# Patrol and delivery robot for hospital sites

**Who needs it and why**
- A public hospital authority wants to relieve porters of carrying meals, linen and samples between wards. It buys by open tender.
- It needs a self-driving, four-wheeled patrol and delivery robot with a bare deck that takes exchangeable modules.
- Its own technicians do the repairs. Wear parts must be available from several suppliers.

**Targets**
- 150 robots a year
- Payload 100 kg; at most 130 kg without a module
- At most 1,300 mm long, 1,700 mm high and 800 mm wide, also while it turns
- Flat free deck of at least 650 x 450 mm, no higher than 600 mm
- 8 hours at an average of 150 W, from 48 V
- 1.2 m/s on the level; 1:12 ramps fully loaded; lift gaps of 35 mm
- Turns round between walls 3.4 m apart without reversing
- Stops within 2 m from full speed down a wet 1:12 ramp
- Zoom camera at least 1.25 m up, looking all round; a screen for visitors

**Environment**
- Mostly indoors, with short outdoor links in rain; no hosing

**Safety**
- Stop buttons to IEC 60947-5-1, 0.6 to 1.7 m above the floor; no single fault may defeat them
- Stops when its front touches somebody
- One person can push a dead robot away

**Must fit**
- Modules: four M8 points on 420 x 560 mm, each with a 10 mm hollow dowel; 24 V 2 A, 48 V 6.3 A, CAN and stop loops
- Dock: two contacts 46 mm apart, 208 mm above the floor, sprung and 20 mm proud of a bump plate. Backing into it loaded at 0.2 m/s must do no harm

**Cost**
- Tender ceiling €30,000 per robot
- One-off tooling at most €80,000 in total

The designer's answer:

## What 230 kg asks of the wheels

The worst robot weighs 130 + 100 = 230 kg. A 1:12 ramp pulls it back with 230 × 9.81 × 0.083 = 187 N, and rolling at 2 % adds 45 N. I take bumps as 2.5 times the standing wheel load.

Lift gaps decide the wheel size. A wheel of radius R in a 35 mm gap needs 17.5/√(R² − 17.5²) of its load to climb out. That is 0.37 for a 100 mm castor and 0.14 for a 260 mm wheel.

## Steered wheels, not castors

Two driven wheels with castors would turn on the spot. But the front carries about 106 kg, so small castors would need 0.37 × 1,040 = 385 N at each gap. Castors of 260 mm with 50 mm of trail each sweep a circle of about 370 mm, so two of them take up nearly all of the 800 mm. They also swing round whenever the robot reverses, which would push it off its line as it backs into the dock.

I steer the front wheels like a car's, on a 520 mm wheelbase and 530 mm track. The wheels reach about 34° inside and 24° outside the turn. The bumper's outer end then sweeps a radius of about 1.50 m, so the robot turns round in 3.0 m.

## Drive and brakes at the rear

Each rear wheel has a 400 W servo and a 30:1 planetary reducer, rated 34 N m. Together they push with 2 × 34/0.13 = 523 N. On the ramp the rear wheels carry about 140 kg, so a gap takes 0.14 × 1,370 = 192 N there. Ramp, rolling and gap at once need 187 + 45 + 192 = 424 N. A pair of 200 W servos would give about 268 N, which is too little for the gap without overload. At 100 rpm the robot does 1.36 m/s.

The wheel's weight stays off the reducer. A hollow 42CrMo4 shaft runs in two 6205 bearings 23 mm apart. A bump puts 1,520 N on a loaded rear wheel, and its overhang makes that 3.0 kN at the outer bearing, against a static rating of about 7.8 kN.

Only the rear motors have brakes. Front brakes would need two more units and their leads on steered hubs. The price is grip: the empty robot has about 40 % of its weight at the rear, and about 30 % while it brakes downhill.

## Steering against kicks

The kingpins stand 65 mm inside the tyres' middle, which leaves room for bearings and ball joints. If one front wheel is caught while the drives push straight ahead with their peak of 985 N, the kick is 985 × 0.065 = 64 N m. That is the peak of the 200 W servo with its 50:1 reducer. At full lock the linkage makes the inside wheel's kick about 1.7 times that, beyond the servo's peak. How far the drives must then be held back is to be worked out, and tested. Turning both wheels at a standstill scrubs 80 mm wide tyres at a mean arm of 20 mm: 0.8 × 1,040 × 0.02 = 17 N m, to be tested, against 29 rated. Two M6 screws clamp the C45 crank on the shaft, so that the key doesn't hammer.

## Four wheels on uneven floors

Rigid axles would leave one wheel hanging where a ramp's foot is crossed at a slant. The front has double wishbones, and the rear has two milled 6061 trailing arms joined by a cross tube. The tube also twists: an estimated 340 N m at the bump stop gives 340,000/(2 × 28² × 2) = 108 MPa in its 2 mm wall, where S235 yields at about 136. Fatigue at its welds and vent hole must still be worked out.

The payload sits 115 mm behind the wheelbase's middle, so 72 % of it is at the rear. Each rear damper takes 353 × 250/180 = 490 N more. At 55 N/mm it sinks 9 mm of its 19.

## A frame that carries modules directly

The frame is 25 pieces of 30 x 30 x 2 mm S235 tube, sawn and welded. Four turned seats are welded into corners of the top frame, so modules bear on steel and not on the 3 mm deck. They are drilled through one jig after welding, because weld heat would shift a finished pattern.

The battery stands low between the axles. The drive box lies above the rear axle, on rubber mounts. It reaches up to about 470 mm, so the deck lies at 505. A splash pan between box and axle keeps spray off and cools the brake chopper.

## One mast at the front

A mast in the middle would split the deck. At the front it leaves about 730 mm of length behind it. Its spine is a 60 x 60 x 3 mm aluminium tube. A sideways push that tips the loaded robot makes at most 230 × 9.81 × 0.265 = 598 N m, about 50 MPa in the spine.

The camera turns inside a fixed smoked dome, so rain meets one O-ring and no rotating seal. Two steppers with 4:1 belts give a rated 0.8 N m an axis, far above what a head of about 1.7 kg needs at 60°/s. A slip ring passes power and data through the pan bearings.

## Covers without large injection moulds

Injection moulds for metre-long covers would use up €80,000 at once. So the shell is flat ABS, cut and bent hot over a form, and surround, skirts, mast front and cap are vacuum formed. Sheets ask for even walls and large radii. Metal is cut, folded, turned or milled without dedicated moulds. Only the chin under the dome has an injection mould, since it needs bosses and a seal seat in one piece. The mould has no slides.

Servos, reducers, bearings, dampers, switches and belts are stock types. The dome is made to order, and is the spare that needs the longest notice.

## Stopping, and moving when dead

Two mushroom buttons, the module's loop and the bumper's edge act on a two-channel safety relay. It cuts the drives' torque through two inputs and opens the contactor, then latches until reset. A spring-return key releases the brakes from a separate 24 V battery, so it also works on a dead robot.

At the dock, two rubber buffers stand 15 mm beyond the contacts. At 0.2 m/s, 230 kg brings 4.6 J, which squeezes the pair by 7.1 mm. The isolator's key would touch at about 9, and drives that still pushed with 523 N would make it 10.6. So the controller must hold their push to 150 N while docking, well above the 45 N of rolling: 4.6 J + 150 N × 8.0 mm = 5.8 J, which squeezes the pair by 8.0 mm.

## Cables, water and service

Motor cables hang in loops to the sprung axle and pass a slit rubber apron. Looms are tied along the top frame, and the mast's plugs part under the deck. Four drain tubes lead the deck's gutter into the wheel houses.

Assembly runs from the welded frame to axle, steering and front corners. Battery, drive box, liners and underside follow, then computers, covers, mast and deck, and the wheels go on last. For service, eight screws free the deck, which slides off over the tail. Battery, computer and boards then lift out upward.

## Check against the brief

- **Payload 100 kg:** to be tested on a loaded robot. Drive, wheel bearings and rear springs hold by calculation.
- **Mass:** estimated at 100 to 115 kg against 130; to be weighed.
- **Size:** met. It is 1,131 mm long, 1,500 high and 610 wide, and under 715 wide at full lock.
- **Deck:** met, about 730 x 520 mm at 505 mm.
- **Run time:** 48 V × 30 Ah/150 W = 9.6 h, met if the average of 150 W holds and the battery keeps 83 % of its capacity; to be tested.
- **Speed, ramp, gaps:** met by calculation, 1.36 m/s against 1.2 and 523 N against 424.
- **Turning:** met, 3.0 m. The safety edge's outer end lies 1.27 m beside the turn's centre and 0.79 m ahead of it, which makes 2 × √(1.27² + 0.79²) = 3.0 m against 3.4.
- **Wet stop:** (0.5 × 0.30 − 0.083) g = 0.66 m/s², so about 1.4 m once the brakes grip; to be tested. This is the weak side of rear brakes, worst on an empty robot. The controller can't tell a wet ramp from a dry one, so it must be made to halve the speed down every ramp. If the grip proves too low, the front wheels need brakes too.
- **Camera:** height met, 1.42 m. It pans 170° each way, and the lens must cover the last 20°; to be tested. Zoomed in closer it can't, so the pan needs a full turn. The screen is fitted.
- **Rain:** to be tested. The body sheds water but isn't watertight, as wishbones and steering arms pass through open slots. The steering units behind these are sealed. The lidar and the low scanner look out of open niches, so the lidar is bought to IP67, and the scanner, which the nose shelters, to IP54 against splashes.
- **Stop buttons:** height met, 1,138 mm; tolerance of a single fault to be tested. Certificates to IEC 60947-5-1 must still be obtained.
- **Stop on touch:** width met, switching to be tested, also close to the edge's ends. Beam and edge reach 30° to each side, so the edge spans 2 × 607 × sin 30° = 607 mm of the 600 mm front. With 22° it would span 455 mm, and leave 72 mm at each corner to distance sensors, which don't sense touch. Both keep one radius to their ends, as the edge would have to bend far more sharply to follow the corners. That it can take its bend of 588 mm radius must still be checked. From 1.36 m/s even a 1 g stop takes 94 mm, and the edge is 19 mm deep, so the robot must slow down before it touches anybody.
- **Pushing by hand:** brake release provided; the force through the reducers is to be tested. The key must be held at 292 mm meanwhile; if one person can't, it must move up.
- **Modules and dock:** module points met, as are 24 V 2 A, 48 V 6.3 A, CAN and stop loops. The dock's 208 mm is met only unloaded: 100 kg lower the body at the rear axle by 9 × 250/180 = 12.5 mm, and the contacts behind it by more. Pads 22 mm high allow 11, so they must be taller. Docking at 0.2 m/s met by calculation, if the drives' push is held to 150 N.
- **Repair and spares:** wear parts are stock types, with several suppliers for each still to be confirmed; the dome is the exception. Before release, more makers must be approved to its drawing; it is blown freely, so none of them needs a mould.
- **Price and tooling:** not costed; to be priced at 150 a year against €30,000 and €80,000. Formed covers, cut and folded metal and stock drives serve them.

design.py (build123d, millimetres) builds the pieces and their assembly, and ends with product, the parts list, where each made piece names the folder of its shop programs. Its other words: bodies: what moves as one, the first standing still; joins: how the copies of a body hold; joints: a tree, each at 0 in the pose drawn; loops: pins that close a linkage; couples: gears, screws, belts and cables; rolls: how it runs on the floor; springs: their two ends; order: each copy with the way it comes from, and how far; show: about six seconds of the product at work; along: threaded on before the wire is fixed; carries: the load of its use; yearly: how many are made in a year; spec: the ratings, loads, sizes and flows of such a product; drives: what moves each axis; tools: tool points with their payload; harnesses: wires and cables with their ends, holds and runs, cut to length. Part 1 of 6:

FILE: design.py
"""Four-wheeled patrol and delivery robot, the carrier with its bare module deck. The nose points to -y, its left side is +x."""
from contextlib import contextmanager
from functools import cache
from math import acos, atan2, cos, degrees, hypot, pi, radians, sin, sqrt, tan

from build123d import *


SIDES = (1, -1)  # left, right
CUT, KEEP = Mode.SUBTRACT, Mode.INTERSECT
X, Y, Z = Vector(1, 0, 0), Vector(0, 1, 0), Vector(0, 0, 1)
STANDING, HANGING = (Align.CENTER, Align.CENTER, Align.MIN), (Align.CENTER, Align.CENTER, Align.MAX)
OVER, QUARTER = Rot(180, 0, 0), Rot(0, 0, 90)
PITCH = {3: 0.5, 4: 0.7, 5: 0.8, 6: 1, 8: 1.25, 10: 1.5, 12: 1.75}  # ISO 261, coarse
SCREW_HEADS = {"ISO4762": {3: (5.5, 2.5), 4: (7, 3), 5: (8.5, 4), 6: (10, 5), 8: (13, 6), 10: (16, 8)}, "DIN7991": {6: (11.2, 4)},
               "ISO7380": {3: (5.7, 2), 4: (7.6, 2.5), 5: (9.5, 3), 6: (10.5, 4), 8: (14, 5), 10: (17.5, 6)}, "ISO4026": {3: (3, 1.5)}}  # head, key
CLINCH_D, STANDOFF_D, RIVET_NUT_D = 5.4, 4.2, 9  # holes for a self-clinching nut M4, a standoff M3 and a rivet nut M6

# Stance
WHEELBASE, TRACK, TYRE_D, TYRE_W = 520, 530, 260, 80
FRONT_Y, REAR_Y, AXLE_Z, WHEEL_X = -WHEELBASE / 2, WHEELBASE / 2, TYRE_D / 2, TRACK / 2

# Body in plan: a nose arc, a tail arc, straight flanks and four corners
HALF_W, NOSE_Y, TAIL_Y = 300, -565, 490
NOSE_R, NOSE_CORNER_R, TAIL_R, TAIL_CORNER_R = 560, 115, 1500, 70
NOSE_CENTRE, TAIL_CENTRE = Vector(0, NOSE_Y + NOSE_R), Vector(0, TAIL_Y - TAIL_R)
NOSE_CORNER = NOSE_CENTRE + Vector(HALF_W - NOSE_CORNER_R, -sqrt((NOSE_R - NOSE_CORNER_R) ** 2 - (HALF_W - NOSE_CORNER_R) ** 2))
TAIL_CORNER = TAIL_CENTRE + Vector(HALF_W - TAIL_CORNER_R, sqrt((TAIL_R - TAIL_CORNER_R) ** 2 - (HALF_W - TAIL_CORNER_R) ** 2))

# Covers of the base
SKIRT_Z, COVER_Z, BAND_Z, SEAM_Z, DECK_Z, RIM_Z, PROW_Z = 102, 172, 388, 459, 505, 510, 597
WALL, SEAM_GAP, PANEL_GAP, ARCH_R, ARCH_LIP_T = 3, 3, 0.3, 165, 5
RIM_W, RIM_OUTER_R, RIM_INNER_R, RIM_ROOT_R, RIM_DRAFT = 36, 17, 6, 2, 3
PROW_TOP_X, PROW_FOOT_X, PROW_TOP_R, PROW_FOOT_R = 128, 156, 24, 70
SKIRT_LAP, SKIRT_LEAN, SKIRT_R, SKIRT_HOLE, FRONT_SKIRT_Y, REAR_SKIRT_Y = 6, 10, 12, 9.5, -427, 410
BAND_TURN, BAND_R, LAMP_Y, LAMP_X, LAMP_R = 18, 40, 348, 170, 24  # the band ends in the nose corner, this many degrees short of the flank
SLOT_X, SLOT_Z, SLOT_R = 155, 215, 24
CORNER_SONAR_TURN, SONAR_Z, END_SONAR_Z, FLANK_SONAR_Y, SONAR_PITCH, SONAR_HOLE = 26, 204, 258, 76, 26, 17.5
NOSE_CAMERA_Z, CAMERA_Z, CAMERA_Y = 426, 412, 10
TAIL_PANEL_X, TAIL_VENT_Z, TAIL_SLOT, TAIL_SLOTS, TAIL_SLOT_PITCH, BAFFLE_DEPTH = 150, 335, (80, 5), 7, 12, 24
SEAL_LAP, SEAL_FOOT, SEAL_T, SEAL_STEM = 12, 8, 2.5, 4.2  # the stem is squeezed by over a quarter in the seam
DECK_T, DECK_INSET, DECK_NOTCH_Y = 3, 38.5, -503
DECK_SEAT_HOLE, DECK_SOCKET_HOLE = 20, 31
GASKET_T, GASKET_GAP, BOOT_GRIP = 1.5, 1, 0.3  # the foam is squeezed by a third
LEDGE_Z = DECK_Z - DECK_T - GASKET_GAP
LINER_R, LINER_T, LINER_X, FRONT_LINER_X = 176, 2, 198, 141  # clear of a front tyre at full lock and full bump
LINER_TOP = AXLE_Z + LINER_R + LINER_T
FRONT_WALL_SCREWS, REAR_WALL_SCREWS = [(-160, -10), (155, 30)], [(115, -10)]  # from the wheel's axis
WISHBONE_HALF, WISHBONE_WAY, STEER_ARM_WAY = 29, (28, 86), 68  # in a front liner wall, beside and above the wheel's axis
DRAIN_D, DRAIN_WALL, DRAIN_X, DRAIN_ASIDE = 8, 1, 260, 22  # beside each liner's hanger
DRAINS = [(s * DRAIN_X, y + s * DRAIN_ASIDE) for s in SIDES for y in (FRONT_Y, REAR_Y)]
BUMPER_R, BUMPER_Z, BUMPER_TURN, EDGE_DEPTH = 573, 134, 30, 19  # the safety edge spans the body's full width

# Mast and head
MAST_HALF_W, MAST_TAPER, MAST_DRAFT, MAST_BACK_Y, MAST_BACK_R = 128, 1.5, 1, -295, 30
HOOD_Y, HOOD_Z, FACE_LEAN, BROW, BROW_Z, BROW_RISE, BROW_R = -548, 674, 5, 10, 688, 16, 26
CAP_Z, CAP_SLOPE, CAP_EDGE_Z, CROWN_R, MAST_EDGE_R, WHITE_BORDER = 1232, 12, 1182, 95, 22, 41
SCREEN_W, SCREEN_H, SCREEN_Z, WINDOW_W, WINDOW_H, WINDOW_Z = 180, 311, 887, 164, 32, 1089
VENT_Y, VENT_Z, SPEAKER_Y, SPEAKER_Z = -380, 1059, -425, 834
BACK_T, LIP_INSET, LIP_T = 1.5, 3.2, 3
LIP_SCREWS, LIP_SCREW_BACK = (100, 250, 400), 16  # up the seam from the hood's edge, and behind it
LIDAR_Y, LIDAR_D, LIDAR_H, NICHE_Y, NICHE_BACK_Y = -502, 103, 72, -504, -442
HEAD_Y, HEAD_TOP, HEAD_D, HEAD_MID_Z, HEAD_SIDE_R, DOME_Z, DOME_T = -365, 1500, 300, 1385, 105, 1308, 2.5
NECK_D, NECK_Z, CHIN_Z = 104, 1190, 1266
NECK_HOLE, NECK_SEAL_T, NECK_SEAL_H, NECK_SEAL_Z, SEAM_GASKET_T = NECK_D + 8, 6, 18, 1213, 6
STOP_Z, STOP_X = 1138, 50  # on the mast's right flank and its back

# Frame of square tube
TUBE, TUBE_WALL, TUBE_R = 30, 2, 4
HALF_TUBE = TUBE / 2
FLOOR_Z, TOP_Z = SKIRT_Z + WALL + HALF_TUBE, LEDGE_Z - WALL - HALF_TUBE
FLOOR_TOP, FLOOR_UNDER, FRAME_TOP, TOP_UNDER = FLOOR_Z + HALF_TUBE, FLOOR_Z - HALF_TUBE, TOP_Z + HALF_TUBE, TOP_Z - HALF_TUBE
TOP_RAIL_X, FLOOR_RAIL_X, NOSE_RAIL_X, END_CROSS_X = 240, 120, 25, 208
FRONT_CROSS_Y, BAY_FRONT_Y, OUTRIGGER_Y, BAY_REAR_Y, REAR_CROSS_Y = -470, -135, -30, 190, 425
BAY_Y, BOX_Y = (BAY_FRONT_Y + BAY_REAR_Y) / 2, (BAY_REAR_Y + REAR_CROSS_Y) / 2
FOOT_Y, FOOT_BOLTS_X, FOOT_BOLTS_Y, SEAT_T, FOOT_T, CABLE_HOLE, CABLE_HOLE_X = -385, 160, 120, 10, 12, 40, 62
TOP_CROSS_YS = (FOOT_Y - FOOT_BOLTS_Y / 2, FOOT_Y + FOOT_BOLTS_Y / 2, BAY_FRONT_Y, BAY_REAR_Y, REAR_CROSS_Y)
TOP_RAIL_Y, NOSE_RAIL_Y = (TOP_CROSS_YS[0] + REAR_CROSS_Y) / 2, (FRONT_CROSS_Y + BAY_FRONT_Y) / 2
MODULE_SEATS = [(s * (TOP_RAIL_X - TUBE), y) for s in SIDES for y in (BAY_FRONT_Y - TUBE, REAR_CROSS_Y - TUBE)]  # M8 on 420 x 560
DECK_SCREW_YS, BELLY_SCREW_YS, SKIRT_SCREW_XS = (-390, -105, 140, 360), (-90, 145), (-150, -50, 50, 150)
OUTRIGGER_X, OUTRIGGER_SCREW = (TOP_RAIL_X + FLOOR_RAIL_X) / 2 + HALF_TUBE, 30
DECK_SCREWS = [(s * TOP_RAIL_X, y) for s in SIDES for y in DECK_SCREW_YS]
BRACKET_X, BRACKET_PITCH, BRACKET_T, ACCESS_HOLE = 110, 26, 6, 12
BUMPER_SCREWS = [(s * BRACKET_X + e * BRACKET_PITCH / 2, FRONT_CROSS_Y) for s in SIDES for e in SIDES]
HANGER_W, HANGER_T, HANGER_REACH, LINER_SCREW, TAB_T = 20, 5, 25, 28, 4
LINER_TAB_T, LINER_TAB_REACH, COVER_WASHER_T, FLOAT_HOLE, SURROUND_HOLE = 6, 35, 2, 9, 14  # the plastic covers slide on their screws as they warm
TAIL_SCREW_X, TAIL_SCREW_ZS = 128, (250, 400)
CLEAT, CLEAT_T, CLEAT_REACH, UPPER_CLEAT_Z, LOWER_CLEAT_Z, UPPER_CLEAT_YS = 28, 4, 17, 429, 182, (-345, -150, 150, 315)
SHROUD_X, SHROUD_Z, SCANNER_Y, SCANNER_PITCH = 55, 178, -521, 40
BOX_RAIL_Z, MOUNT_H, MOUNT_PITCH = 280, 15, 150
FOOT_W, FOOT_L, DAM_T, DAM_Z = FOOT_BOLTS_X + 40, FOOT_BOLTS_Y + 26, 12, RIM_Z + 7
NOSE_FLOOR_SCREW_Y = -400
SPLASH_T, SPLASH_Z, SPLASH_PITCH, APRON_WINDOW, APRON_Z = 1.5, BOX_RAIL_Z - HALF_TUBE, 110, (130, 56), 212
APRON_SLITS, CHOPPER_PITCH = ((44, 11), (22, 8)), (166, 60)

# Hubs
HUB_X, HUB_BOLTS_Y, HUB_BOLTS_Z, SPIGOT_D, SPIGOT_H = 216, 76, 40, 62, 4
SEAT_GRIP, JOURNAL_GRIP, THIN_SEAT_GRIP = 0.02, 0.01, 0.01  # N7 and m5 in the hubs, M7 for the thin bearings of the head
HUB_BEARING, HUB_BEARING_AT, SEAL_AT = (25, 52, 15, 33.6), (-4, 19), 35  # 6205: bore, outside, width, inner ring
HUB_TAIL, TAB_WASHER_T, TAB_SLOT_W, TAB_SLOT_FLOOR = -14, 1.25, 5, 10  # the slot takes the tongue of an MB5 washer, ISO 2982-2
WHEEL_FACE, WHEEL_PCD, WHEEL_BOLTS, WHEEL_PILOT, WHEEL_GRIP = 54, 50, 5, 30, 16

# Servos and reducers of frame size 60
SERVO, SERVO_PCD, SERVO_PILOT, WHEEL_MOTOR_L, STEER_MOTOR_L, SERVO_FLANGE = 60, 70, 50, 114, 80, 7
REDUCER_L, REDUCER_PCD, REDUCER_PILOT, SHAFT_D, SHAFT_L, KEY, KEYWAY = 80, 52, 40, 14, 35, 5, 9.3
WHEEL_RATIO, STEER_RATIO, SHAFT_COLLAR, SENSOR_PITCH = 30, 50, 5, 44

# Suspension and steering
KINGPIN_X, PIVOT_X, KNUCKLE_HALF, KNUCKLE_T, KNUCKLE_BORE, BALL_HALF, SHANK_AT = 200, 65, 38, 28, 45, 12, 29
WISHBONE_ZS = (AXLE_Z - KNUCKLE_HALF - BALL_HALF, AXLE_Z + KNUCKLE_HALF + BALL_HALF)
WISHBONE_T, BALL_WASHER_T = 8, 2
BALL_D, BALL_STUD, BALL_STUD_L, TONGUE_T, TONGUE_SCREWS = 20, 12, 15, 8, [(-29, 0), (-51, 0)]  # the ball joints; screws from the ball's centre
TOWER_X, TOWER_HALF, TOWER_T, TOWER_Z = NOSE_RAIL_X + HALF_TUBE, 50, 4, 65
STEER_ARM, STEER_ARM_IN, STEER_ARM_HALF, CRANK_X, CRANK_T, CRANK_RANGE = 96, 26, 12, 16, 16, 28
TIE_Z, TIE_ROD_FLATS = AXLE_Z + STEER_ARM_HALF + BALL_HALF, 14
CRANK_L, CLAMP_H, CLAMP_HALF, CLAMP_REACH, CLAMP_SLIT, PINCH_THREAD, PINCH_SCREWS = 29, 23, 13, 21, 1.5, 11, [(-13, -1.5), (-13, 10.5)]
STEER_Z, STEER_BOLT_Y, STEER_BOLT_ZS = TIE_Z + BALL_HALF + CRANK_L + SHAFT_COLLAR, 32, (220, 250)
SHIM_T, REST_REACH = 2, 14
FORK_HALF, WIDE_FORK_HALF, FORK_T, FORK_REACH, EYE_HALF = 15, 20, 3, 25, 11.7
AXLE_FORKS = {1: ("Fork", FORK_HALF), -1: ("Wide fork", WIDE_FORK_HALF)}  # the left one locates the axle, and it floats in the right one
DAMPER_L, DAMPER_SEAT, FRONT_EYE_X, REAR_DAMPER_X = 150, 30, 120, 165
DAMPER_STROKES, DAMPER_BODY, DAMPER_BORE = {"Front": (11, 11), "Rear": (19, 13)}, 94, 76  # in and out to the stops
DAMPER_SPRINGS = {"Front": (120, 95), "Rear": (55, 94)}  # N/mm and free length; a helper spring, flat at ride height, keeps each seated on rebound
FRONT_EYE_Z, TOP_EYE_X = WISHBONE_ZS[1] + WISHBONE_T / 2 + FORK_REACH, TOWER_X + TOWER_T + FORK_REACH
TOP_EYE_Z = FRONT_EYE_Z + sqrt(DAMPER_L ** 2 - (FRONT_EYE_X - TOP_EYE_X) ** 2)
ARM_T, ARM_PIVOT_Y, REAR_EYE_Z = 20, OUTRIGGER_Y + HALF_TUBE + FORK_REACH, 128
END_PLAY, WISHBONE_FLANGE, AXLE_FLANGE = 0.8, 1, 1.8  # beside the bushes' flanges; it takes up the scatter of a folded tower or fork
PIVOT_TUBE_L = 2 * (TOWER_HALF - TOWER_T - WISHBONE_FLANGE) - END_PLAY
BUSH_SEAT_D, BUSH_SEAT_SINK = 20, ARM_T + 2 * AXLE_FLANGE + END_PLAY - 2 * (FORK_HALF - FORK_T)
AXLE_FORK_X = HUB_X - (ARM_T + BUSH_SEAT_SINK) / 2
AXLE_TUBE_Y, AXLE_TUBE_Z, AXLE_PLATE_T, AXLE_BOLT_PITCH, AXLE_BOLT_SINK, ARM_WELL = 335, 150, 8, 56, 8, 13
AXLE_DOWEL_D, AXLE_DOWEL_L, AXLE_DOWEL_SLIP, AXLE_DOWEL_AHEAD = 8, 20, 8.03, 14  # two a side carry the axle's twist: tight in the arm, sliding in the end plate

# Electrics of the base
BATTERY_W, BATTERY_L, BATTERY_H, SHEET_T = 200, 280, 170, 2
STRAP_T, PAD_T, PAD_GAP = 3, 6, 4  # the foam under the strap is squeezed by a third
BATTERY_Z, STRAP_HALF, BOX_Z = FLOOR_TOP + SHEET_T, BATTERY_W / 2 + 0.5, BOX_RAIL_Z + HALF_TUBE + MOUNT_H
BOX_W, BOX_L, BOX_H, BOX_LIP, BOX_FAN_Z = 386, 196, 160, 28, 52
BOX_EAR, BOX_EAR_HALF, BOX_HOLE, BOX_HOLE_AT = 22, 50, 20, (36, 115)
LID_T, LID_FRONT, LID_CURTAIN, LID_SCREW_PITCH = 1.5, -80, 70, 70
TIE_WALL_X, TIE_WALL_H, TIE_WALL_SCREWS, TIE_BAR_PITCH, TIE_BAR_Z = -63, 86, [(-78, -80), (-78, 80)], 12, 74
DRIVE_XS, DRIVE_PITCH, RELAY_X, RELAY_PITCH = (40, -40, 0), 136, 72, 116
SWITCHGEAR_X, SWITCHGEAR_YS, SWITCHGEAR_PITCH = -128, {"Fuse holder": -46, "Minus stud": 0, "Contactor": 46}, 84
STUD_PITCH, STUD_L, LUG_T, STUD_Z = 40, 14, 1, {"Fuse holder": 24, "Contactor": 44, "Minus stud": 24}
SPRING_WASHER_T = 1.5
STUD_LUGS = {"Fuse holder": (1, 1), "Contactor": (4, 3), "Minus stud": (4, 3)}  # ring terminals on the left and the right stud
BOARD_T, STANDOFF_L, BOARD_EDGE = 1.6, 10, 5
POWER_BOARD, POWER_BOARD_X = (96, 170), 135
SHELF_X, SHELF_Z, SHELF_T, SHELF_HALF = FLOOR_RAIL_X + HALF_TUBE, 295, 3, 142
SHELF_ARM_W, SHELF_ARM_END, SHELF_SCREW_XS = 26, 200, (150, 190)
SHELF_ARM_Y = (BAY_REAR_Y - BAY_FRONT_Y - TUBE - SHELF_ARM_W) / 2  # from the bay's middle
CHASSIS_BOARD, CHASSIS_BOARD_AT, ROUTER_AT, ROUTER_PITCH, BOARD_WALL_X = (140, 90), (-56, 180), (79, 170), 110, 235  # rearward and to the right
COMPUTER_Z, COMPUTER_PITCH, COMPUTER_WALL_H, BOARD_WALL_H = 62, (200, 70), 175, 95
MODULE_SOCKET_AT, TIE_MOUNT_H = (-150, -260), 4.2
SEAT_TOP, SEAT_THREAD, DOWEL_D, DOWEL_DEPTH = DECK_Z - TOP_Z + 8, 20, 10, 6
BUTTON_X, RESET_Z, SERVICE_Z = 82, 365, 292
DOCK_Y, DOCK_Z, DOCK_H, DOCK_BLOCK, DOCK_PITCH, DOCK_DEPTH, DOCK_GRIP = 479, 208, 52, (108, 36), 92, 23, 10
BUFFER_X, BUFFER_D, BUFFER_H, DOCK_GASKET_T = 76, 30, 40, 10
STANDBY_AT, STANDBY_PITCH = (62, 50), 62

# Inside the mast
SPINE, SPINE_WALL, NECK_PLATE_T, NECK_PCD, NECK_BORE, SENSOR_SHELF_T = 60, 3, 8, 80, 66, 5
SPINE_Z, SPINE_HOLE, SPINE_HOLE_Z = FRAME_TOP + SEAT_T + FOOT_T, 25, 1145
CHASSIS_ZS, CHASSIS_SCREW_ZS, TIE_X, TIE_ZS = (700, 1100), (730, 900, 1070), 62, (730, 860, 990)
DEPTH_Y, DEPTH_H, DEPTH_PITCH, AERIAL_Y, AERIAL_Z, MICROPHONE_AT = -492, 28, 45, -452, 1153, (85, -524)
LIDAR_THREAD, LIDAR_DOWELS = (6.35, 1.27), [(-44.45, 0), (44.45, 0)]  # 1/4-20 UNC between two dowel holes
SPEAKER_PITCH, AMPLIFIER_AT, AMPLIFIER_PITCH = 54, (-72, 925), 84

# Inside the head, with heights from the neck's top
CHIN_T, CHIN_RIM_D, RING_D, RING_BORE, RING_PCD, RING_T, SEAL_GROOVE = 3, 228, 212, 186, 199, 6, 3.4
DOME_AT = DOME_Z - CHIN_Z
CHIN_H = DOME_AT - PANEL_GAP
GATE_X, GATE_POCKET_D, GATE_SINK = (NECK_D + NECK_BORE) / 4, 10, 1  # the chin's gate, sunk clear of the neck's top face
SPINDLE_FLANGE, PAN_BEARING, PAN_BEARING_AT = 8, (25, 37, 7, 28.8), (29, 42)  # 6805
SPINDLE_TOP, SPINDLE_BORE, YOKE_Z, YOKE_HALF, YOKE_T, YOKE_PCD = 53, 16, 34, 45, 3, 55
BELT_PITCH, PINION_TEETH, PULLEY_TEETH, PULLEY_BELT, PINION_BELT = 2, 20, 80, 13, 11  # GT2; the belt's middle from each hub's end
PAN_CENTRES, TILT_CENTRES, TILT_MOTOR_Y, TILT_MOTOR_Z = 56.8, 98.1, -45, 68  # for belts of 220 and 300
TILT_Z = TILT_MOTOR_Z + sqrt(TILT_CENTRES ** 2 - TILT_MOTOR_Y ** 2)
STEPPER, STEPPER_L, STEPPER_PITCH, STEPPER_PILOT = 42, 48, 31, 22  # NEMA 17
TILT_BEARING, CUP_PCD, CRADLE_HALF, CRADLE_DROP, TRUNNION_PCD = (15, 24, 5, 17.9), 35, 29, 33, 25  # 6802
CUP_H, PULLEY_L, SET_SCREW_Z, LENS_REACH, ZOOM_SCREWS = 7, 21, 3.5, 60, [(0, -12), (0, 12)]
HEAD_BOARD, HEAD_BOARD_Z, HEAD_FAN_Y = (100, 76), 87, 8
PAN_HOME_AT, TILT_HOME_AT, HOME_GAP, HOME_L, MAGNET_HOLE, PAN_MAGNET_L = (-16, -39), (-15, -23), 2, 30, 4.1, 10  # from each axis
BELT_TAKE_UP = 3


# ---------------------------------------------------------------- Features that many pieces share

def block(xs, ys, zs, mode=Mode.ADD):
    """A box between two values on each axis."""
    with Locations((min(xs), min(ys), min(zs))):
        Box(*(max(v) - min(v) for v in (xs, ys, zs)), align=Align.MIN, mode=mode)


def prism(sketch, axis, start, end, mode=Mode.ADD):
    """Extrudes a sketch along x (drawn in y, z), y (in x, z) or z (in x, y)."""
    plane, way = {"x": (Plane.YZ.offset(start), X), "y": (Plane.XZ.offset(-start), Y), "z": (Plane.XY.offset(start), Z)}[axis]
    extrude(plane * sketch, amount=end - start, dir=way, mode=mode)


def shape(*corners):
    """A closed outline through corners (u, v), or (u, v, radius) where it is rounded."""
    with BuildSketch() as sketch:
        with BuildLine():
            Polyline([c[:2] for c in corners], close=True)
        make_face()
        for u, v, radius in (c for c in corners if len(c) == 3):
            fillet(sketch.vertices().sort_by_distance((u, v, 0))[0], radius)
    return sketch.sketch


def symmetric(*corners):
    """An outline from its right half."""
    return shape(*corners, *((-u, *rest) for u, *rest in reversed(corners)))


def mirror_u(sketch):
    return Rot(0, 180, 0) * sketch


def discs(d, spots=((0, 0),)):
    with BuildSketch() as sketch:
        with Locations(*spots):
            Circle(d / 2)
    return sketch.sketch


def pads(w, h, radius, spots=((0, 0),)):
    """Rounded rectangles, or slots where the radius is half the smaller side."""
    with BuildSketch() as sketch:
        with Locations(*spots):
            if 2 * radius < min(w, h):
                RectangleRounded(w, h, radius)
            else:
                SlotOverall(max(w, h), min(w, h), rotation=90 * (h > w))
    return sketch.sketch


def rod(d, axis, start, end, spots=((0, 0),)):
    prism(discs(d, spots), axis, start, end)


def bore(d, axis, start, end, spots=((0, 0),)):
    prism(discs(d, spots), axis, start, end, CUT)


def turned(*profile, mode=Mode.ADD):
    """Revolves corners (diameter, z) about z."""
    revolve(Plane.XZ * shape(*((d / 2, *rest) for d, *rest in profile)), Axis.Z, mode=mode)


def grid(du, dv, nu=2, nv=2, at=(0, 0)):
    return [(at[0] + du * (i - (nu - 1) / 2), at[1] + dv * (j - (nv - 1) / 2)) for i in range(nu) for j in range(nv)]


def circle_of(d, count=4, start=45):
    return [(d / 2 * cos(radians(start + 360 * k / count)), d / 2 * sin(radians(start + 360 * k / count))) for k in range(count)]


def channel(half, height, t):
    """The section of a folded U, by its outside sizes, with its back on v = 0 and bends of one thickness inside."""
    return symmetric((half, 0, 2 * t), (half, height), (half - t, height), (half - t, t, t))


def angle(width, height, t):
    """The section of a folded L, with its outside corner at the origin."""
    return shape((0, 0, 2 * t), (width, 0), (width, t), (t, t, t), (t, height), (0, height))


def seat(at, normal, across=None):
    """The place whose z points along the normal."""
    normal = Vector(normal)
    return Plane(at, x_dir=across or (Z.cross(normal) if abs(normal.Z) < 0.9 else X), z_dir=normal).location


def tapped(d, depth, spots):
    """Blind tapped holes that go down z from each place."""
    with Locations(*spots):
        Cylinder(d / 2, depth, align=HANGING, mode=CUT)
        Cylinder((d - PITCH[d]) / 2, depth + 3 * PITCH[d], align=HANGING, mode=CUT)


def hexagon(across_flats):
    with BuildSketch() as sketch:
        RegularPolygon(across_flats / 2, 6, major_radius=False)
    return sketch.sketch


def sleeve(outer, inner, start, end, edge=0.5):
    """A ring along z with its outer edges broken."""
    turned((inner, start), (outer - 2 * edge, start), (outer, start + edge), (outer, end - edge), (outer - 2 * edge, end), (inner, end))


# ---------------------------------------------------------------- Skin of the base

@cache
def plan(inset=0):
    """The body's outline seen from above, drawn in by the inset."""
    nose_way, tail_way = (NOSE_CORNER - NOSE_CENTRE).normalized(), (TAIL_CORNER - TAIL_CENTRE).normalized()
    nose_end, tail_end = NOSE_CENTRE + nose_way * (NOSE_R - inset), TAIL_CENTRE + tail_way * (TAIL_R - inset)
    with BuildSketch() as sketch:
        with BuildLine():
            ThreePointArc(nose_end, (0, NOSE_Y + inset), (-nose_end.X, nose_end.Y))
            ThreePointArc(tail_end, (0, TAIL_Y - inset), (-tail_end.X, tail_end.Y))
            for s in SIDES:
                flank = Line((s * (HALF_W - inset), NOSE_CORNER.Y), (s * (HALF_W - inset), TAIL_CORNER.Y))
                TangentArc(flank @ 0, (s * nose_end.X, nose_end.Y), tangent=(0, -1))
                TangentArc(flank @ 1, (s * tail_end.X, tail_end.Y), tangent=(0, 1))
        make_face()
    return sketch.sketch


@cache
def drafted(inset, start, end, lean):
    """The plan raised from start to end, its walls leaning in by an angle."""
    with BuildPart() as body:
        prism(plan(inset), "z", start, end)
        draft(body.faces().filter_by(Axis.Z, reverse=True), Plane.XY.offset(start), lean if end > start else -lean)
    return body.part


@cache
def surround_body(depth=0, foot=SEAM_Z + SEAM_GAP):
    """All that lies a given depth under the surround's show face: a bead round the deck that rises into the prow."""
    lean, top, seam = tan(radians(RIM_DRAFT)), PROW_Z + 10, SEAM_Z + SEAM_GAP
    flank = atan2(PROW_Z - RIM_Z, PROW_FOOT_X - PROW_TOP_X)
    shift, rim, wide = depth * tan(flank / 2), RIM_Z - depth, HALF_W + 10
    with BuildPart() as body:
        add(drafted(depth + (foot - seam) * lean, foot, top, RIM_DRAFT))
        add(drafted(RIM_W - depth, LEDGE_Z - depth, top, -RIM_DRAFT), mode=CUT)
        prism(symmetric((PROW_TOP_X - shift, PROW_Z - depth, PROW_TOP_R - depth), (PROW_FOOT_X - shift, rim, PROW_FOOT_R + depth), (wide, rim), (wide, top)), "y", NOSE_Y - 10, 0, CUT)
        block((-wide, wide), (0, TAIL_Y + 10), (rim, top), CUT)
        crest = Shell([f for f in body.faces() if f.center().Z > rim - 1 and f.normal_at().Z > 0.2])
        inner, outer = Wire.combine([e for e in crest.edges() if sum(e in f.edges() for f in crest.faces()) == 1]).sort_by(SortBy.LENGTH)
        fillet(outer.edges(), RIM_OUTER_R - depth)
        fillet(body.faces().filter_by(Axis.Z).sort_by(Axis.Z)[1].edges(), RIM_ROOT_R + depth)
        fillet([e for e in body.edges() if inner.distance_to(e @ 0.5) < 0.01], RIM_INNER_R - depth)
    return body.part


def on_flank(s, y, z):
    return seat((s * HALF_W, y, z), s * X)


def on_arc(centre, radius, way, z):
    return seat(centre + way * radius + Z * z, way)


def on_nose(x, z):
    return on_arc(NOSE_CENTRE, NOSE_R, Vector(x, -sqrt(NOSE_R ** 2 - x ** 2)) / NOSE_R, z)


def on_tail(x, z):
    return on_arc(TAIL_CENTRE, TAIL_R, Vector(x, sqrt(TAIL_R ** 2 - x ** 2)) / TAIL_R, z)


def on_nose_corner(s, turn, z):
    return on_arc(Vector(s * NOSE_CORNER.X, NOSE_CORNER.Y), NOSE_CORNER_R, Vector(s * cos(radians(turn)), -sin(radians(turn))), z)


def on_tail_corner(s, turn, z):
    return on_arc(Vector(s * TAIL_CORNER.X, TAIL_CORNER.Y), TAIL_CORNER_R, Vector(s * cos(radians(turn)), sin(radians(turn))), z)


# Fittings on the covers; z of each place points out of the body, y up, but level for the sonars on corners and flanks
SONARS = [on_nose(0, END_SONAR_Z)] + [spot * QUARTER for s in SIDES for spot in (
    on_nose_corner(s, CORNER_SONAR_TURN, SONAR_Z), on_flank(s, -FLANK_SONAR_Y, SONAR_Z), on_flank(s, FLANK_SONAR_Y, SONAR_Z), on_tail_corner(s, 50, SONAR_Z))]
FLANK_CAMERAS = [on_flank(s, CAMERA_Y, CAMERA_Z) for s in SIDES]
TAIL_SONAR, TAIL_CAMERA = on_tail(0, END_SONAR_Z), on_tail(0, CAMERA_Z)
HEAD_LAMPS = [on_nose(s * LAMP_X, NOSE_CAMERA_Z) for s in SIDES]
TAIL_LAMPS = [on_tail(s * (LAMP_X + 36), NOSE_CAMERA_Z) for s in SIDES]
RESET_BUTTON, TAIL_SCREWS = on_tail(BUTTON_X, RESET_Z), [on_tail(s * TAIL_SCREW_X, z) for s in SIDES for z in TAIL_SCREW_ZS]
BRAKE_RELEASE, ISOLATOR = on_tail(BUTTON_X, SERVICE_Z), on_tail(-BUTTON_X, RESET_Z)


def pierce(sketch, *spots, mode=CUT, depth=20):
    """Takes a sketch square through the skin at each place."""
    for spot in spots:
        extrude(Plane(spot) * sketch, depth, both=True, mode=mode)


def cover_wall(inset, low, high, t=WALL, mode=Mode.ADD):
    prism(plan(inset) - plan(inset + t), "z", low, high, mode)


def wheel_arches():
    """Where the rear arch runs into the tail's corner, it is cut toward that corner's axis, square to the sheet."""
    prism(discs(2 * ARCH_R, grid(WHEELBASE, 0, 2, 1, (0, AXLE_Z))) & shape((NOSE_Y, 0), (TAIL_CORNER.Y, 0), (TAIL_CORNER.Y, SEAM_Z), (NOSE_Y, SEAM_Z)), "x", -HALF_W, HALF_W, CUT)
    sections = []
    for reach in (0.8, 1.2):
        with BuildSketch(Plane.YZ.offset(TAIL_CORNER.X + reach * TAIL_CORNER_R), mode=Mode.PRIVATE) as section:
            with Locations((TAIL_CORNER.Y + reach * (REAR_Y - TAIL_CORNER.Y), AXLE_Z)):
                Ellipse(reach * ARCH_R, ARCH_R)
            with Locations((TAIL_CORNER.Y, COVER_Z - 5)):
                Rectangle(ARCH_R, ARCH_R, align=Align.MIN, mode=KEEP)
        sections.append(section.sketch)
    mirror(loft(sections, ruled=True, mode=CUT), Plane.YZ, mode=CUT)


def band_zone(grow, mode):
    """The nose band's place, made larger all round."""
    low = BAND_Z - grow
    for s in SIDES:
        end = on_nose_corner(s, BAND_TURN, 0)
        pierce(shape((s * grow, low, BAND_R + grow), (s * grow, RIM_Z), (-s * 70, RIM_Z), (-s * 70, low)), end, mode=mode, depth=40)
    block((-HALF_W, HALF_W), (NOSE_Y - 1, end.position.Y - 42), (low, RIM_Z), mode)


def lamp_zone(s, grow, mode):
    """A tail lens's place, made larger all round."""
    low = BAND_Z - grow
    for way, end in ((-s, on_flank(s, LAMP_Y, 0)), (s, on_tail(s * LAMP_X, 0))):
        pierce(shape((way * grow, low, LAMP_R + grow), (way * grow, RIM_Z), (-way * 40, RIM_Z), (-way * 40, low)), end, mode=mode)
    block((s * (LAMP_X + 30), s * (HALF_W + 1)), (LAMP_Y + 30, TAIL_Y), (low, RIM_Z), mode)


def sonar_holes(spots):
    pierce(discs(SONAR_HOLE, grid(SONAR_PITCH, 0, 2, 1)), *spots)


def tail_panel_zone(grow):
    """A wedge whose sides are square to the tail."""
    edge = on_tail(TAIL_PANEL_X + grow, 0)
    return symmetric(*((p.X, p.Y) for p in ((edge * Pos(0, 0, out)).position for out in (-20, 20))))


def make_body_shell():
    """One skin round nose and flanks, open at the tail."""
    with BuildPart() as part:
        cover_wall(0, COVER_Z, SEAM_Z)
        prism(tail_panel_zone(PANEL_GAP), "z", 0, DECK_Z, CUT)
        wheel_arches()
        band_zone(0, CUT)
        for s in SIDES:
            lamp_zone(s, 0, CUT)
        pierce(discs(20.5), *FLANK_CAMERAS)
        for s in SIDES:  # the scanner's slot
            pierce(shape((s * 6, COVER_Z - 1), (-s * 6, SLOT_Z, SLOT_R), (-s * 50, SLOT_Z), (-s * 50, COVER_Z - 1)), on_nose(s * SLOT_X, 0))
        block((40 - SLOT_X, SLOT_X - 40), (NOSE_Y - 1, FRONT_Y), (0, SLOT_Z), CUT)
        sonar_holes(SONARS)
    return part.part


def make_tail_panel():
    with BuildPart() as part:
        cover_wall(0, COVER_Z, SEAM_Z)
        prism(tail_panel_zone(-PANEL_GAP), "z", 0, DECK_Z, KEEP)
        sonar_holes([TAIL_SONAR])
        pierce(discs(20.5), TAIL_CAMERA)
        pierce(discs(22.3), RESET_BUTTON, BRAKE_RELEASE, ISOLATOR)  # IEC 60947-5-1
        pierce(discs(FLOAT_HOLE), *TAIL_SCREWS)
        pierce(pads(*(size + 3 for size in DOCK_BLOCK), 7), on_tail(0, DOCK_Z))  # contacts and buffers stand through, on the frame
        pierce(discs(BUFFER_D + 4), *(on_tail(s * BUFFER_X, DOCK_Z) for s in SIDES))
        pierce(pads(*TAIL_SLOT, 2.5, grid(0, TAIL_SLOT_PITCH, 1, TAIL_SLOTS)), on_tail(0, TAIL_VENT_Z))  # air outlet
    return part.part


def make_vent_baffle():
    """A pocket behind the tail's slots, open at the top only; its floor drains out through the lowest slot."""
    reach, wall = (TAIL_SLOT_PITCH * (TAIL_SLOTS - 1) + TAIL_SLOT[1]) / 2, 4
    half, low, top, panel = TAIL_SLOT[0] / 2 + 6, TAIL_VENT_Z - reach, TAIL_VENT_Z + reach + 18, TAIL_Y - WALL
    back = panel - BAFFLE_DEPTH
    with BuildPart() as part:
        prism(shape((panel, low - wall), (panel, top), (back, top), (back, low + 9 - wall)), "x", -half - wall, half + wall)
        prism(shape((panel, low), (panel, top), (back + SHEET_T, top), (back + SHEET_T, low + 8)), "x", -half, half, CUT)
        prism(plan(WALL + 0.1), "z", COVER_Z, SEAM_Z, KEEP)
    return part.part


def seam_profile(mode):
    """Its foot is bonded inside the cover, its stem fills the seam, and its lip stands up inside the surround and presses on it."""
    with BuildPart() as part:
        cover_wall(WALL, SEAM_Z - SEAL_FOOT, SEAM_Z + SEAM_GAP + SEAL_LAP, SEAL_T)
        cover_wall(1, SEAM_Z, SEAM_Z + SEAL_STEM)
        prism(tail_panel_zone(0), "z", 0, DECK_Z, mode)
    return part.part


def make_shell_seal():
    return seam_profile(CUT)


def make_tail_seal():
    return seam_profile(KEEP)


def make_tail_strip():
    """Bonded behind an end of the shell; the tail panel's edge lies on it."""
    with BuildPart() as part:
        block((-7, 7), (COVER_Z + SKIRT_LAP + 1, SEAM_Z - SEAL_FOOT), (-SHEET_T, 0))
    return part.part


def make_nose_band():
    with BuildPart() as part:
        band_zone(-PANEL_GAP, Mode.ADD)
        cover_wall(0, COVER_Z, SEAM_Z, mode=KEEP)
        pierce(discs(20.5), on_nose(0, NOSE_CAMERA_Z))
    return part.part


def make_band_carrier():
    """Laps the band and the shell from behind, and holds the head lamps."""
    with BuildPart() as part:
        band_zone(15, Mode.ADD)
        cover_wall(WALL + 0.1, COVER_Z, SEAM_Z - SEAL_FOOT, SHEET_T, KEEP)
        pierce(discs(20.5), on_nose(0, NOSE_CAMERA_Z))
        pierce(discs(36.4), *HEAD_LAMPS)
    return part.part


def make_left_tail_lens():
    with BuildPart() as part:
        lamp_zone(1, -PANEL_GAP, Mode.ADD)
        cover_wall(0, COVER_Z, SEAM_Z, mode=KEEP)
    return part.part


def make_right_tail_lens():
    return mirror(make_left_tail_lens(), Plane.YZ)


def make_left_lamp_carrier():
    with BuildPart() as part:
        lamp_zone(1, 12, Mode.ADD)
        cover_wall(WALL + 0.1, COVER_Z, SEAM_Z - SEAL_FOOT, SHEET_T, KEEP)
        pierce(discs(36.4), TAIL_LAMPS[0])
    return part.part


def make_right_lamp_carrier():
    return mirror(make_left_lamp_carrier(), Plane.YZ)


def make_cover_cleat():
    with BuildPart() as part:
        prism(shape((0, 0), (CLEAT, 0), (CLEAT, CLEAT_T), (CLEAT_T, CLEAT_T), (CLEAT_T, CLEAT), (0, CLEAT)), "x", -12, 12)
        bore(FLOAT_HOLE, "z", 0, CLEAT_T, [(0, CLEAT_REACH)])
    return part.part


def liner(inner):
    """About the wheel's axis; both feet are cut back for the body's corners."""
    outer, foot = HALF_W - WALL - 1, COVER_Z + SKIRT_LAP + 2 - AXLE_Z
    reach = sqrt(LINER_R ** 2 - foot ** 2)
    with BuildPart() as part:
        prism(discs(2 * (LINER_R + LINER_T)) - discs(2 * LINER_R), "x", inner, outer)
        prism(shape((0, 0), (2 * reach, 2 * foot), (0, 3 * LINER_R), (-2 * reach, 2 * foot)), "x", 0, HALF_W, KEEP)
        for e in SIDES:
            pierce(shape((outer, -e * 40), (outer - 11, e * 45), (outer + 1, e * 45), (outer + 1, -e * 40)), Rot(-e * 60, 0, 0) * Pos(0, 0, LINER_R))
        bore(5.5, "z", 0, 2 * LINER_R, [(TOP_RAIL_X + HALF_TUBE + LINER_SCREW, 0)])
        pierce(discs(DRAIN_D + 4), Rot(-degrees(DRAIN_ASIDE / LINER_R), 0, 0) * Pos(DRAIN_X, 0, LINER_R))
    return part.part


def make_wheel_liner():
    return liner(LINER_X)


def make_front_wheel_liner():
    return liner(FRONT_LINER_X)


def make_arch_lip():
    """The dark rim of a wheel arch, bonded into the liner's outer edge; toward +y it ends short of the body's corner."""
    with BuildPart() as part:
        prism(discs(2 * LINER_R) - discs(2 * ARCH_R), "x", -ARCH_LIP_T / 2, ARCH_LIP_T / 2)
        prism(shape((0, 0), *((3 * LINER_R * sin(radians(turn)), 3 * LINER_R * cos(radians(turn))) for turn in (56, 0, -73))), "x", -ARCH_LIP_T, ARCH_LIP_T, KEEP)
    return part.part


def liner_wall(opening, holes):
    """Bonded into a liner's inner edge: it stiffens the arc, and shuts the wheel house but for the suspension's way."""
    foot = FLOOR_UNDER + 2 - AXLE_Z
    with BuildPart() as part:
        prism(discs(2 * LINER_R) - opening - discs(5.5, holes), "x", -WALL / 2, WALL / 2)
        block((-WALL, WALL), (-LINER_R, LINER_R), (-LINER_R, foot), CUT)
    return part.part


def make_front_liner_wall():
    high = WISHBONE_WAY[1]
    return liner_wall(shape((-60, -AXLE_Z), (-60, high, 20), (60, high, 10), (60, STEER_ARM_WAY, 5), (122, STEER_ARM_WAY, 10), (122, -AXLE_Z)), FRONT_WALL_SCREWS)


def make_wheel_apron():
    """Slides up past the wishbone, and shuts a front liner wall's opening but for the travel of wishbone and steering arm."""
    foot, low, top = FLOOR_UNDER + 2 - AXLE_Z, WISHBONE_WAY[0], WISHBONE_WAY[1] + 14
    with BuildPart() as part:
        prism(symmetric((72, foot, 6), (72, top, 6), (WISHBONE_HALF, top), (WISHBONE_HALF, low, 6)), "x", -SHEET_T / 2, SHEET_T / 2)
        prism(shape((38, foot), (38, low + 12, 4), (60, low + 12, 4), (60, STEER_ARM_WAY, 4), (72, STEER_ARM_WAY), (72, foot)), "x", -SHEET_T, SHEET_T, CUT)
    return part.part


def make_rear_liner_wall():
    arm = shape((-200, -AXLE_Z), (-200, 22), (-110, 44, 30), (-62, 80, 20), (60, 104, 20), (102, 104, 15), (102, -AXLE_Z))
    return liner_wall(arm + pads(TUBE + 4, 2 * TUBE + 4, 3, [(REAR_CROSS_Y - REAR_Y, FLOOR_UNDER - AXLE_Z)]), REAR_WALL_SCREWS)


def make_splash_pan():
    """A tunnel over the rear axle, from liner to liner; it is also the brake chopper's heat sink."""
    half, long = LINER_X - 1, (REAR_CROSS_Y - BAY_REAR_Y - TUBE) / 2 - 1
    with BuildPart() as part:
        prism(OVER * channel(long, SPLASH_Z - FLOOR_TOP + 8, SPLASH_T), "x", -half, half)
        for s in SIDES:  # room for the dampers, and to pass the liners' tabs
            block((s * (REAR_DAMPER_X - 25), s * HALF_W), (-long, BAY_REAR_Y + 25 - BOX_Y), (-SPLASH_Z, 0), CUT)
            block((s * (half - LINER_TAB_T), s * HALF_W), (long - LINER_TAB_REACH - 12, long), (-SPLASH_Z, 0), CUT)
        prism(pads(*APRON_WINDOW, 10, [(0, APRON_Z - SPLASH_Z)]), "y", 0, long, CUT)
        bore(6.6, "z", -SPLASH_T, 0, grid(2 * FLOOR_RAIL_X, SPLASH_PITCH))
        bore(CLINCH_D, "z", -SPLASH_T, 0, CHOPPER_SCREWS)
    return part.part


def make_cable_apron():
    """Covers the splash pan's window; each motor cable slides in a slit."""
    wide, high = APRON_WINDOW
    with BuildPart() as part:
        prism(pads(wide + 24, high + 24, 8), "z", 0, SHEET_T)
        for x, slit in APRON_SLITS:
            prism(pads(slit, high - 4, slit, grid(2 * x, 0, 2, 1)), "z", 0, SHEET_T, CUT)
    return part.part


def make_drain_tube():
    """Leads the gutter round the deck into a wheel house."""
    with BuildPart() as part:
        prism(discs(DRAIN_D) - discs(DRAIN_D - 2 * DRAIN_WALL), "z", LINER_TOP - 6 - LEDGE_Z, 0)
    return part.part


def hatch():
    """The opening under the deck. In front, the ledge runs on under the dam to the mast's seat, and beside that onto the frame."""
    half, front, rear = TOP_RAIL_X - 17, TOP_CROSS_YS[0] + 10, REAR_CROSS_Y - 12
    notch_x, notch_y = FOOT_W / 2 + 6, FOOT_Y - FOOT_L / 2 - 2
    return symmetric((notch_x, notch_y, 8), (notch_x, front, 6), (half, front, 12), (half, rear, 12)) + discs(TUBE + 4, MODULE_SEATS)


def make_surround():
    with BuildPart() as part:
        add(surround_body())
        add(surround_body(WALL, SEAM_Z - 10), mode=CUT)
        prism(hatch(), "z", SEAM_Z, DECK_Z, CUT)
        bore(SURROUND_HOLE, "z", SEAM_Z, DECK_Z, DECK_SCREWS)
        bore(DRAIN_D, "z", SEAM_Z, RIM_Z, DRAINS)
    return part.part


def mast_footprint(grow):
    half, back = flank_x(DECK_Z) - LIP_INSET + BACK_T + grow, MAST_BACK_Y - LIP_INSET + grow
    return symmetric((half, NOSE_Y), (half, back, MAST_BACK_R - LIP_INSET + grow))


def make_deck():
    with BuildPart() as part:
        prism(plan(DECK_INSET) - mast_footprint(1), "z", -DECK_T, 0)
        bore(DECK_SEAT_HOLE, "z", -DECK_T, 0, MODULE_SEATS)  # 2 a side for the welded seats
        bore(DECK_SOCKET_HOLE, "z", -DECK_T, 0, [MODULE_SOCKET_AT])
        with Locations(*DECK_SCREWS):
            CounterSinkHole(3.3, 5.6, DECK_T, 90)
    return part.part


def make_deck_gasket():
    """Lies on the surround's ledge, with an ear round each module seat."""
    opening = hatch() - discs(40, MODULE_SEATS)
    with BuildPart() as part:
        prism(plan(DECK_INSET + 1) - opening - mast_footprint(1) - discs(9, DECK_SCREWS) - discs(16, MODULE_SEATS + DRAINS), "z", -GASKET_T, 0)
    return part.part


def make_hatch_dam():
    """Bonded on the surround's ledge, it closes the deck gasket's ring ahead of the mast's foot and stands higher than the rim; the mast's flanks press on its ends and ears."""
    inside, outside = flank_x(DECK_Z) - LIP_INSET + BOOT_GRIP, flank_x(DECK_Z) - LIP_INSET + BACK_T + 1 + BOOT_GRIP
    with BuildPart() as part:
        prism(symmetric((outside, LEDGE_Z), (outside, DECK_Z), (inside, DECK_Z), (inside, DAM_Z)), "y", -DAM_T, 0)
    return part.part


def make_mast_gasket():
    """The mast's floor round its foot; what drips on it runs forward over the dam, into the gutter."""
    front, squeeze = FOOT_Y - FOOT_L / 2, 4
    with BuildPart() as part:
        prism(mast_footprint(BOOT_GRIP - BACK_T) - symmetric((FOOT_W / 2 - squeeze, NOSE_Y), (FOOT_W / 2 - squeeze, front + FOOT_L - squeeze, 8)), "z", DECK_Z, DAM_Z)
        block((-HALF_W, HALF_W), (NOSE_Y, front - 2), (DECK_Z, DAM_Z), CUT)  # its ends press on the dam
    return part.part


def make_socket_gasket():
    with BuildPart() as part:
        prism(discs(42) - discs(30), "z", -GASKET_T, 0)
    return part.part


def make_deck_pad():
    with BuildPart() as part:
        prism(pads(400, 20, 3), "z", 0, WALL + GASKET_GAP)
    return part.part


@cache
def skirt_body(depth=0, top=COVER_Z + SKIRT_LAP):
    """The tub from whose two ends the skirts are trimmed."""
    inset = WALL + PANEL_GAP + depth / cos(radians(SKIRT_LEAN)) - (top - COVER_Z - SKIRT_LAP) * tan(radians(SKIRT_LEAN))
    with BuildPart() as body:
        add(drafted(inset, top, SKIRT_Z + depth, SKIRT_LEAN))
        fillet(body.faces().sort_by(Axis.Z)[0].edges(), SKIRT_R - depth)
    return body.part


def bumper_slots():
    return pads(56, 10, 5, grid(2 * BRACKET_X, 0, 2, 1, (0, FLOOR_TOP + BRACKET_T / 2))) + pads(14, 20, 7, [(0, BUMPER_Z + 2)])

def make_front_skirt():
    with BuildPart() as part:
        add(skirt_body())
        add(skirt_body(WALL, COVER_Z + 20), mode=CUT)
        split(bisect_by=Plane.XZ.offset(-FRONT_SKIRT_Y))
        bore(SKIRT_HOLE, "z", 0, FLOOR_Z, [(x, FRONT_CROSS_Y) for x in SKIRT_SCREW_XS])
        bore(ACCESS_HOLE, "z", 0, FLOOR_Z, BUMPER_SCREWS)
        prism(bumper_slots(), "y", NOSE_Y, FRONT_CROSS_Y, CUT)
    return part.part


def make_rear_skirt():
    with BuildPart() as part:
        add(skirt_body())
        add(skirt_body(WALL, COVER_Z + 20), mode=CUT)
        split(bisect_by=Plane.ZX.offset(REAR_SKIRT_Y))
        bore(SKIRT_HOLE, "z", 0, FLOOR_Z, [(x, REAR_CROSS_Y) for x in SKIRT_SCREW_XS])
    return part.part


def make_belly_plate():
    """Closes nose and battery bay from below; its wings fold up into the sills between the wheels."""
    low, top, lean = FLOOR_UNDER - SHEET_T, COVER_Z + SKIRT_LAP, radians(SKIRT_LEAN)
    lip = HALF_W - WALL - PANEL_GAP
    knee, bay, sill = lip - (top - low) * tan(lean), FLOOR_RAIL_X + HALF_TUBE, REAR_Y - ARCH_R - 2
    ahead, behind = FRONT_Y - TOWER_HALF - 10, FRONT_Y + TOWER_HALF + 16  # of the lower pivot screws
    with BuildPart() as part:
        prism(symmetric((knee, low, 2 * SHEET_T), (lip, top), (lip - SHEET_T * cos(lean), top + SHEET_T * sin(lean)),
                        (knee - SHEET_T * tan(pi / 4 - lean / 2), FLOOR_UNDER, SHEET_T)), "y", NOSE_Y, REAR_Y)
        nose = [(FRONT_LINER_X, FRONT_SKIRT_Y + 1, 5), (FRONT_LINER_X, ahead, 5), (TOWER_X - 2, ahead, 2), (TOWER_X - 2, behind, 2), (98, behind, 5), (98, BAY_FRONT_Y - HALF_TUBE, 5)]
        prism(symmetric(*nose, (bay, BAY_FRONT_Y - HALF_TUBE, 5), (bay, -sill, 10), (HALF_W, -sill), (HALF_W, sill), (HUB_X + 22, sill, 5),
                        (HUB_X + 22, OUTRIGGER_Y + HALF_TUBE, 10), (bay, OUTRIGGER_Y + HALF_TUBE, 50), (bay, BAY_REAR_Y + HALF_TUBE, 5)), "z", 0, SEAM_Z, KEEP)
        bore(6.6, "z", 0, FLOOR_Z, BELLY_SCREWS)
    return part.part


BELLY_SCREWS = [(s * x, y) for s in SIDES for x, y in (*((FLOOR_RAIL_X, y) for y in BELLY_SCREW_YS), (OUTRIGGER_X + OUTRIGGER_SCREW, OUTRIGGER_Y), (NOSE_RAIL_X, NOSE_FLOOR_SCREW_Y))]
CHOPPER_SCREWS = grid(*CHOPPER_PITCH)


def tube_section(size=TUBE, wall=TUBE_WALL):
    return pads(size, size, 2 * wall) - pads(size - 2 * wall, size - 2 * wall, wall)


def round_the_nose(section):
    """Sweeps a section (forward, up) along the bumper's arc, whose middle is the origin."""
    start = Pos(0, BUMPER_R) * Rot(0, 0, -90 - BUMPER_TURN) * Pos(BUMPER_R, 0) * Plane.XZ.location
    revolve(start * section, Axis((0, BUMPER_R, 0), Z), 2 * BUMPER_TURN)


def make_bumper_beam():
    with BuildPart() as part:
        round_the_nose(tube_section())
        bore(12, "y", -TUBE, TUBE)  # for the safety edge's lead
    return part.part


def make_bumper_bracket():
    """Butts on the back of the beam, and is tapped M6 for screws from below; the right one is the same plate turned over."""
    with BuildPart() as part:
        prism(symmetric((25, -100), (25, HALF_TUBE - 3, 5)), "z", -BRACKET_T / 2, BRACKET_T / 2)
        prism(discs(2 * BUMPER_R - TUBE, [(-BRACKET_X, NOSE_CENTRE.Y - FRONT_CROSS_Y)]), "z", -TUBE, TUBE, KEEP)
        bore(6, "z", -TUBE, TUBE, grid(BRACKET_PITCH, 0, 2, 1))
    return part.part


# ---------------------------------------------------------------- Skin of the mast and head

def flank_x(z):
    return MAST_HALF_W - (z - HOOD_Z) * tan(radians(MAST_TAPER))


def face_y(z):
    return HOOD_Y + (z - HOOD_Z) * tan(radians(FACE_LEAN))


def on_face(z):
    return seat((0, face_y(z), z), (0, -cos(radians(FACE_LEAN)), sin(radians(FACE_LEAN))))


def on_seam(s, up=0, back=0, inset=0):
    """A place on a flank of the mast, measured along and behind the seam between white and grey."""
    foot, top = (Vector(s * flank_x(z), face_y(z) + WHITE_BORDER, z) for z in (HOOD_Z, CAP_Z))
    return seat(foot, (s, 0, tan(radians(MAST_TAPER))), top - foot) * Pos(up, -s * back, -inset)


def on_mast_flank(s, y, z, inset=0):
    return seat((s * flank_x(z), y, z), (s, 0, tan(radians(MAST_TAPER)))) * Pos(0, 0, -inset)


STOP_BUTTONS = [on_mast_flank(-1, VENT_Y, STOP_Z, LIP_INSET - BACK_T) * Rot(0, 0, 180), seat((STOP_X, MAST_BACK_Y - LIP_INSET, STOP_Z), Y, X)]


def lip_screws(inset=0):
    return [on_seam(s, up, LIP_SCREW_BACK, inset) for s in SIDES for up in LIP_SCREWS]


@cache
def mast_body(inset=0):
    """The white hood's form, drawn in by the inset: a brow over the lidar, a leaning face, a crown and a sloping cap."""
    lean, slope, low = tan(radians(FACE_LEAN)), tan(radians(CAP_SLOPE)), HOOD_Z - 30
    behind, back_y = inset / cos(radians(FACE_LEAN)), MAST_BACK_Y - inset
    back_z = CAP_Z - inset / cos(radians(CAP_SLOPE)) - inset * slope
    crown_z = (back_z - (back_y - face_y(0) - behind) * slope) / (1 - lean * slope)
    flare = atan2(BROW + BROW_RISE * lean, BROW_RISE)
    brow_z = BROW_Z - inset * sin((flare + radians(FACE_LEAN)) / 2) / cos((flare - radians(FACE_LEAN)) / 2)
    front = [(face_y(z) + behind - out, z, *radius) for z, out, *radius in
             ((crown_z, 0, CROWN_R - inset), (brow_z + BROW_RISE, 0, BROW_R + inset), (brow_z, BROW, BROW_R - inset), (low, BROW))]
    with BuildPart() as body:
        prism(shape(*((back_y + (CAP_EDGE_Z + 12 - z) * tan(radians(MAST_DRAFT)), z) for z in (low, back_z)), *front), "x", -HALF_W, HALF_W)
        for s in SIDES:
            split(bisect_by=Plane(on_seam(s, inset=inset) * Rot(-s * MAST_DRAFT, 0, 0)), keep=Keep.BOTTOM)
        fillet(body.faces().sort_by(Axis.Y)[-1].edges().sort_by(SortBy.LENGTH)[-2:], MAST_BACK_R - inset)
        over = [f for f in body.faces() if abs(f.normal_at().X) < 0.01 and f.normal_at().Z > 0.05]
        fillet([e for e in body.edges() if e.center().Z > low + 1 and sum(e in f.edges() for f in over) == 1], MAST_EDGE_R - inset)
    return body.part


def grey_zone(gap=0):
    """The grey flank as seen from the side, a gap away from the white."""
    lean, slope, border = tan(radians(FACE_LEAN)), tan(radians(CAP_SLOPE)), WHITE_BORDER + gap
    top = CAP_EDGE_Z - gap
    knee = (top - (HEAD_Y - face_y(0) - border) * slope) / (1 - lean * slope)
    return shape((HOOD_Y + border, DECK_Z - 2), (FRONT_Y, DECK_Z - 2), (FRONT_Y, top), (HEAD_Y, top),
                 (face_y(knee) + border, knee, 38 - gap), (HOOD_Y + border, HOOD_Z))


def face_windows():
    """Screen and depth window, as seen from the front."""
    tall = cos(radians(FACE_LEAN))
    return pads(SCREEN_W + 1, SCREEN_H * tall + 1.4, 8.5, [(0, SCREEN_Z)]) + pads(WINDOW_W + 1, WINDOW_H + 1.2, WINDOW_H, [(0, WINDOW_Z)])


def hood_shell(ys):
    add(mast_body())
    add(mast_body(WALL), mode=CUT)
    block((-HALF_W, HALF_W), ys, (HOOD_Z, HEAD_TOP), KEEP)
    prism(grey_zone(), "x", -HALF_W, HALF_W, CUT)
    bore(NECK_HOLE, "z", CAP_EDGE_Z, HEAD_TOP, [(0, HEAD_Y)])


def make_mast_front():
    with BuildPart() as part:
        hood_shell((NOSE_Y, HEAD_Y - PANEL_GAP))
        prism(face_windows(), "y", NOSE_Y, NICHE_BACK_Y, CUT)
    return part.part


def make_mast_cap():
    with BuildPart() as part:  # parted from the mast front at the neck
        hood_shell((HEAD_Y + PANEL_GAP, FRONT_Y))
    return part.part


def make_neck_seal():
    """A collar of sponge tube, cut to the roof's slope; the hood squeezes its wall by a third."""
    rise = NECK_D * tan(radians(CAP_SLOPE))
    with BuildPart() as part:
        prism(discs(NECK_D + 2 * NECK_SEAL_T) - discs(NECK_D), "z", -NECK_D, NECK_D)
        prism(shape(*((e * NECK_D, e * rise + up * NECK_SEAL_H / 2) for e, up in ((-1, -1), (1, -1), (1, 1), (-1, 1)))), "x", -NECK_D, NECK_D, KEEP)
    return part.part


def make_seam_gasket():
    """Backs the seam between mast front and cap, from the neck seal to a flank."""
    roof = CAP_Z - (MAST_BACK_Y - HEAD_Y) * tan(radians(CAP_SLOPE)) - WALL + 0.7
    flank, start, radius = flank_x(CAP_EDGE_Z) - WALL + 1.5, NECK_D / 2 + NECK_SEAL_T - 0.5, MAST_EDGE_R - WALL
    with BuildPart() as part:
        prism(shape((start, roof), (flank, roof, radius), (flank, CAP_EDGE_Z), (flank - 10, CAP_EDGE_Z), (flank - 10, roof - 10, radius - 10), (start, roof - 10)),
              "y", -SEAM_GASKET_T / 2, SEAM_GASKET_T / 2)
    return part.part
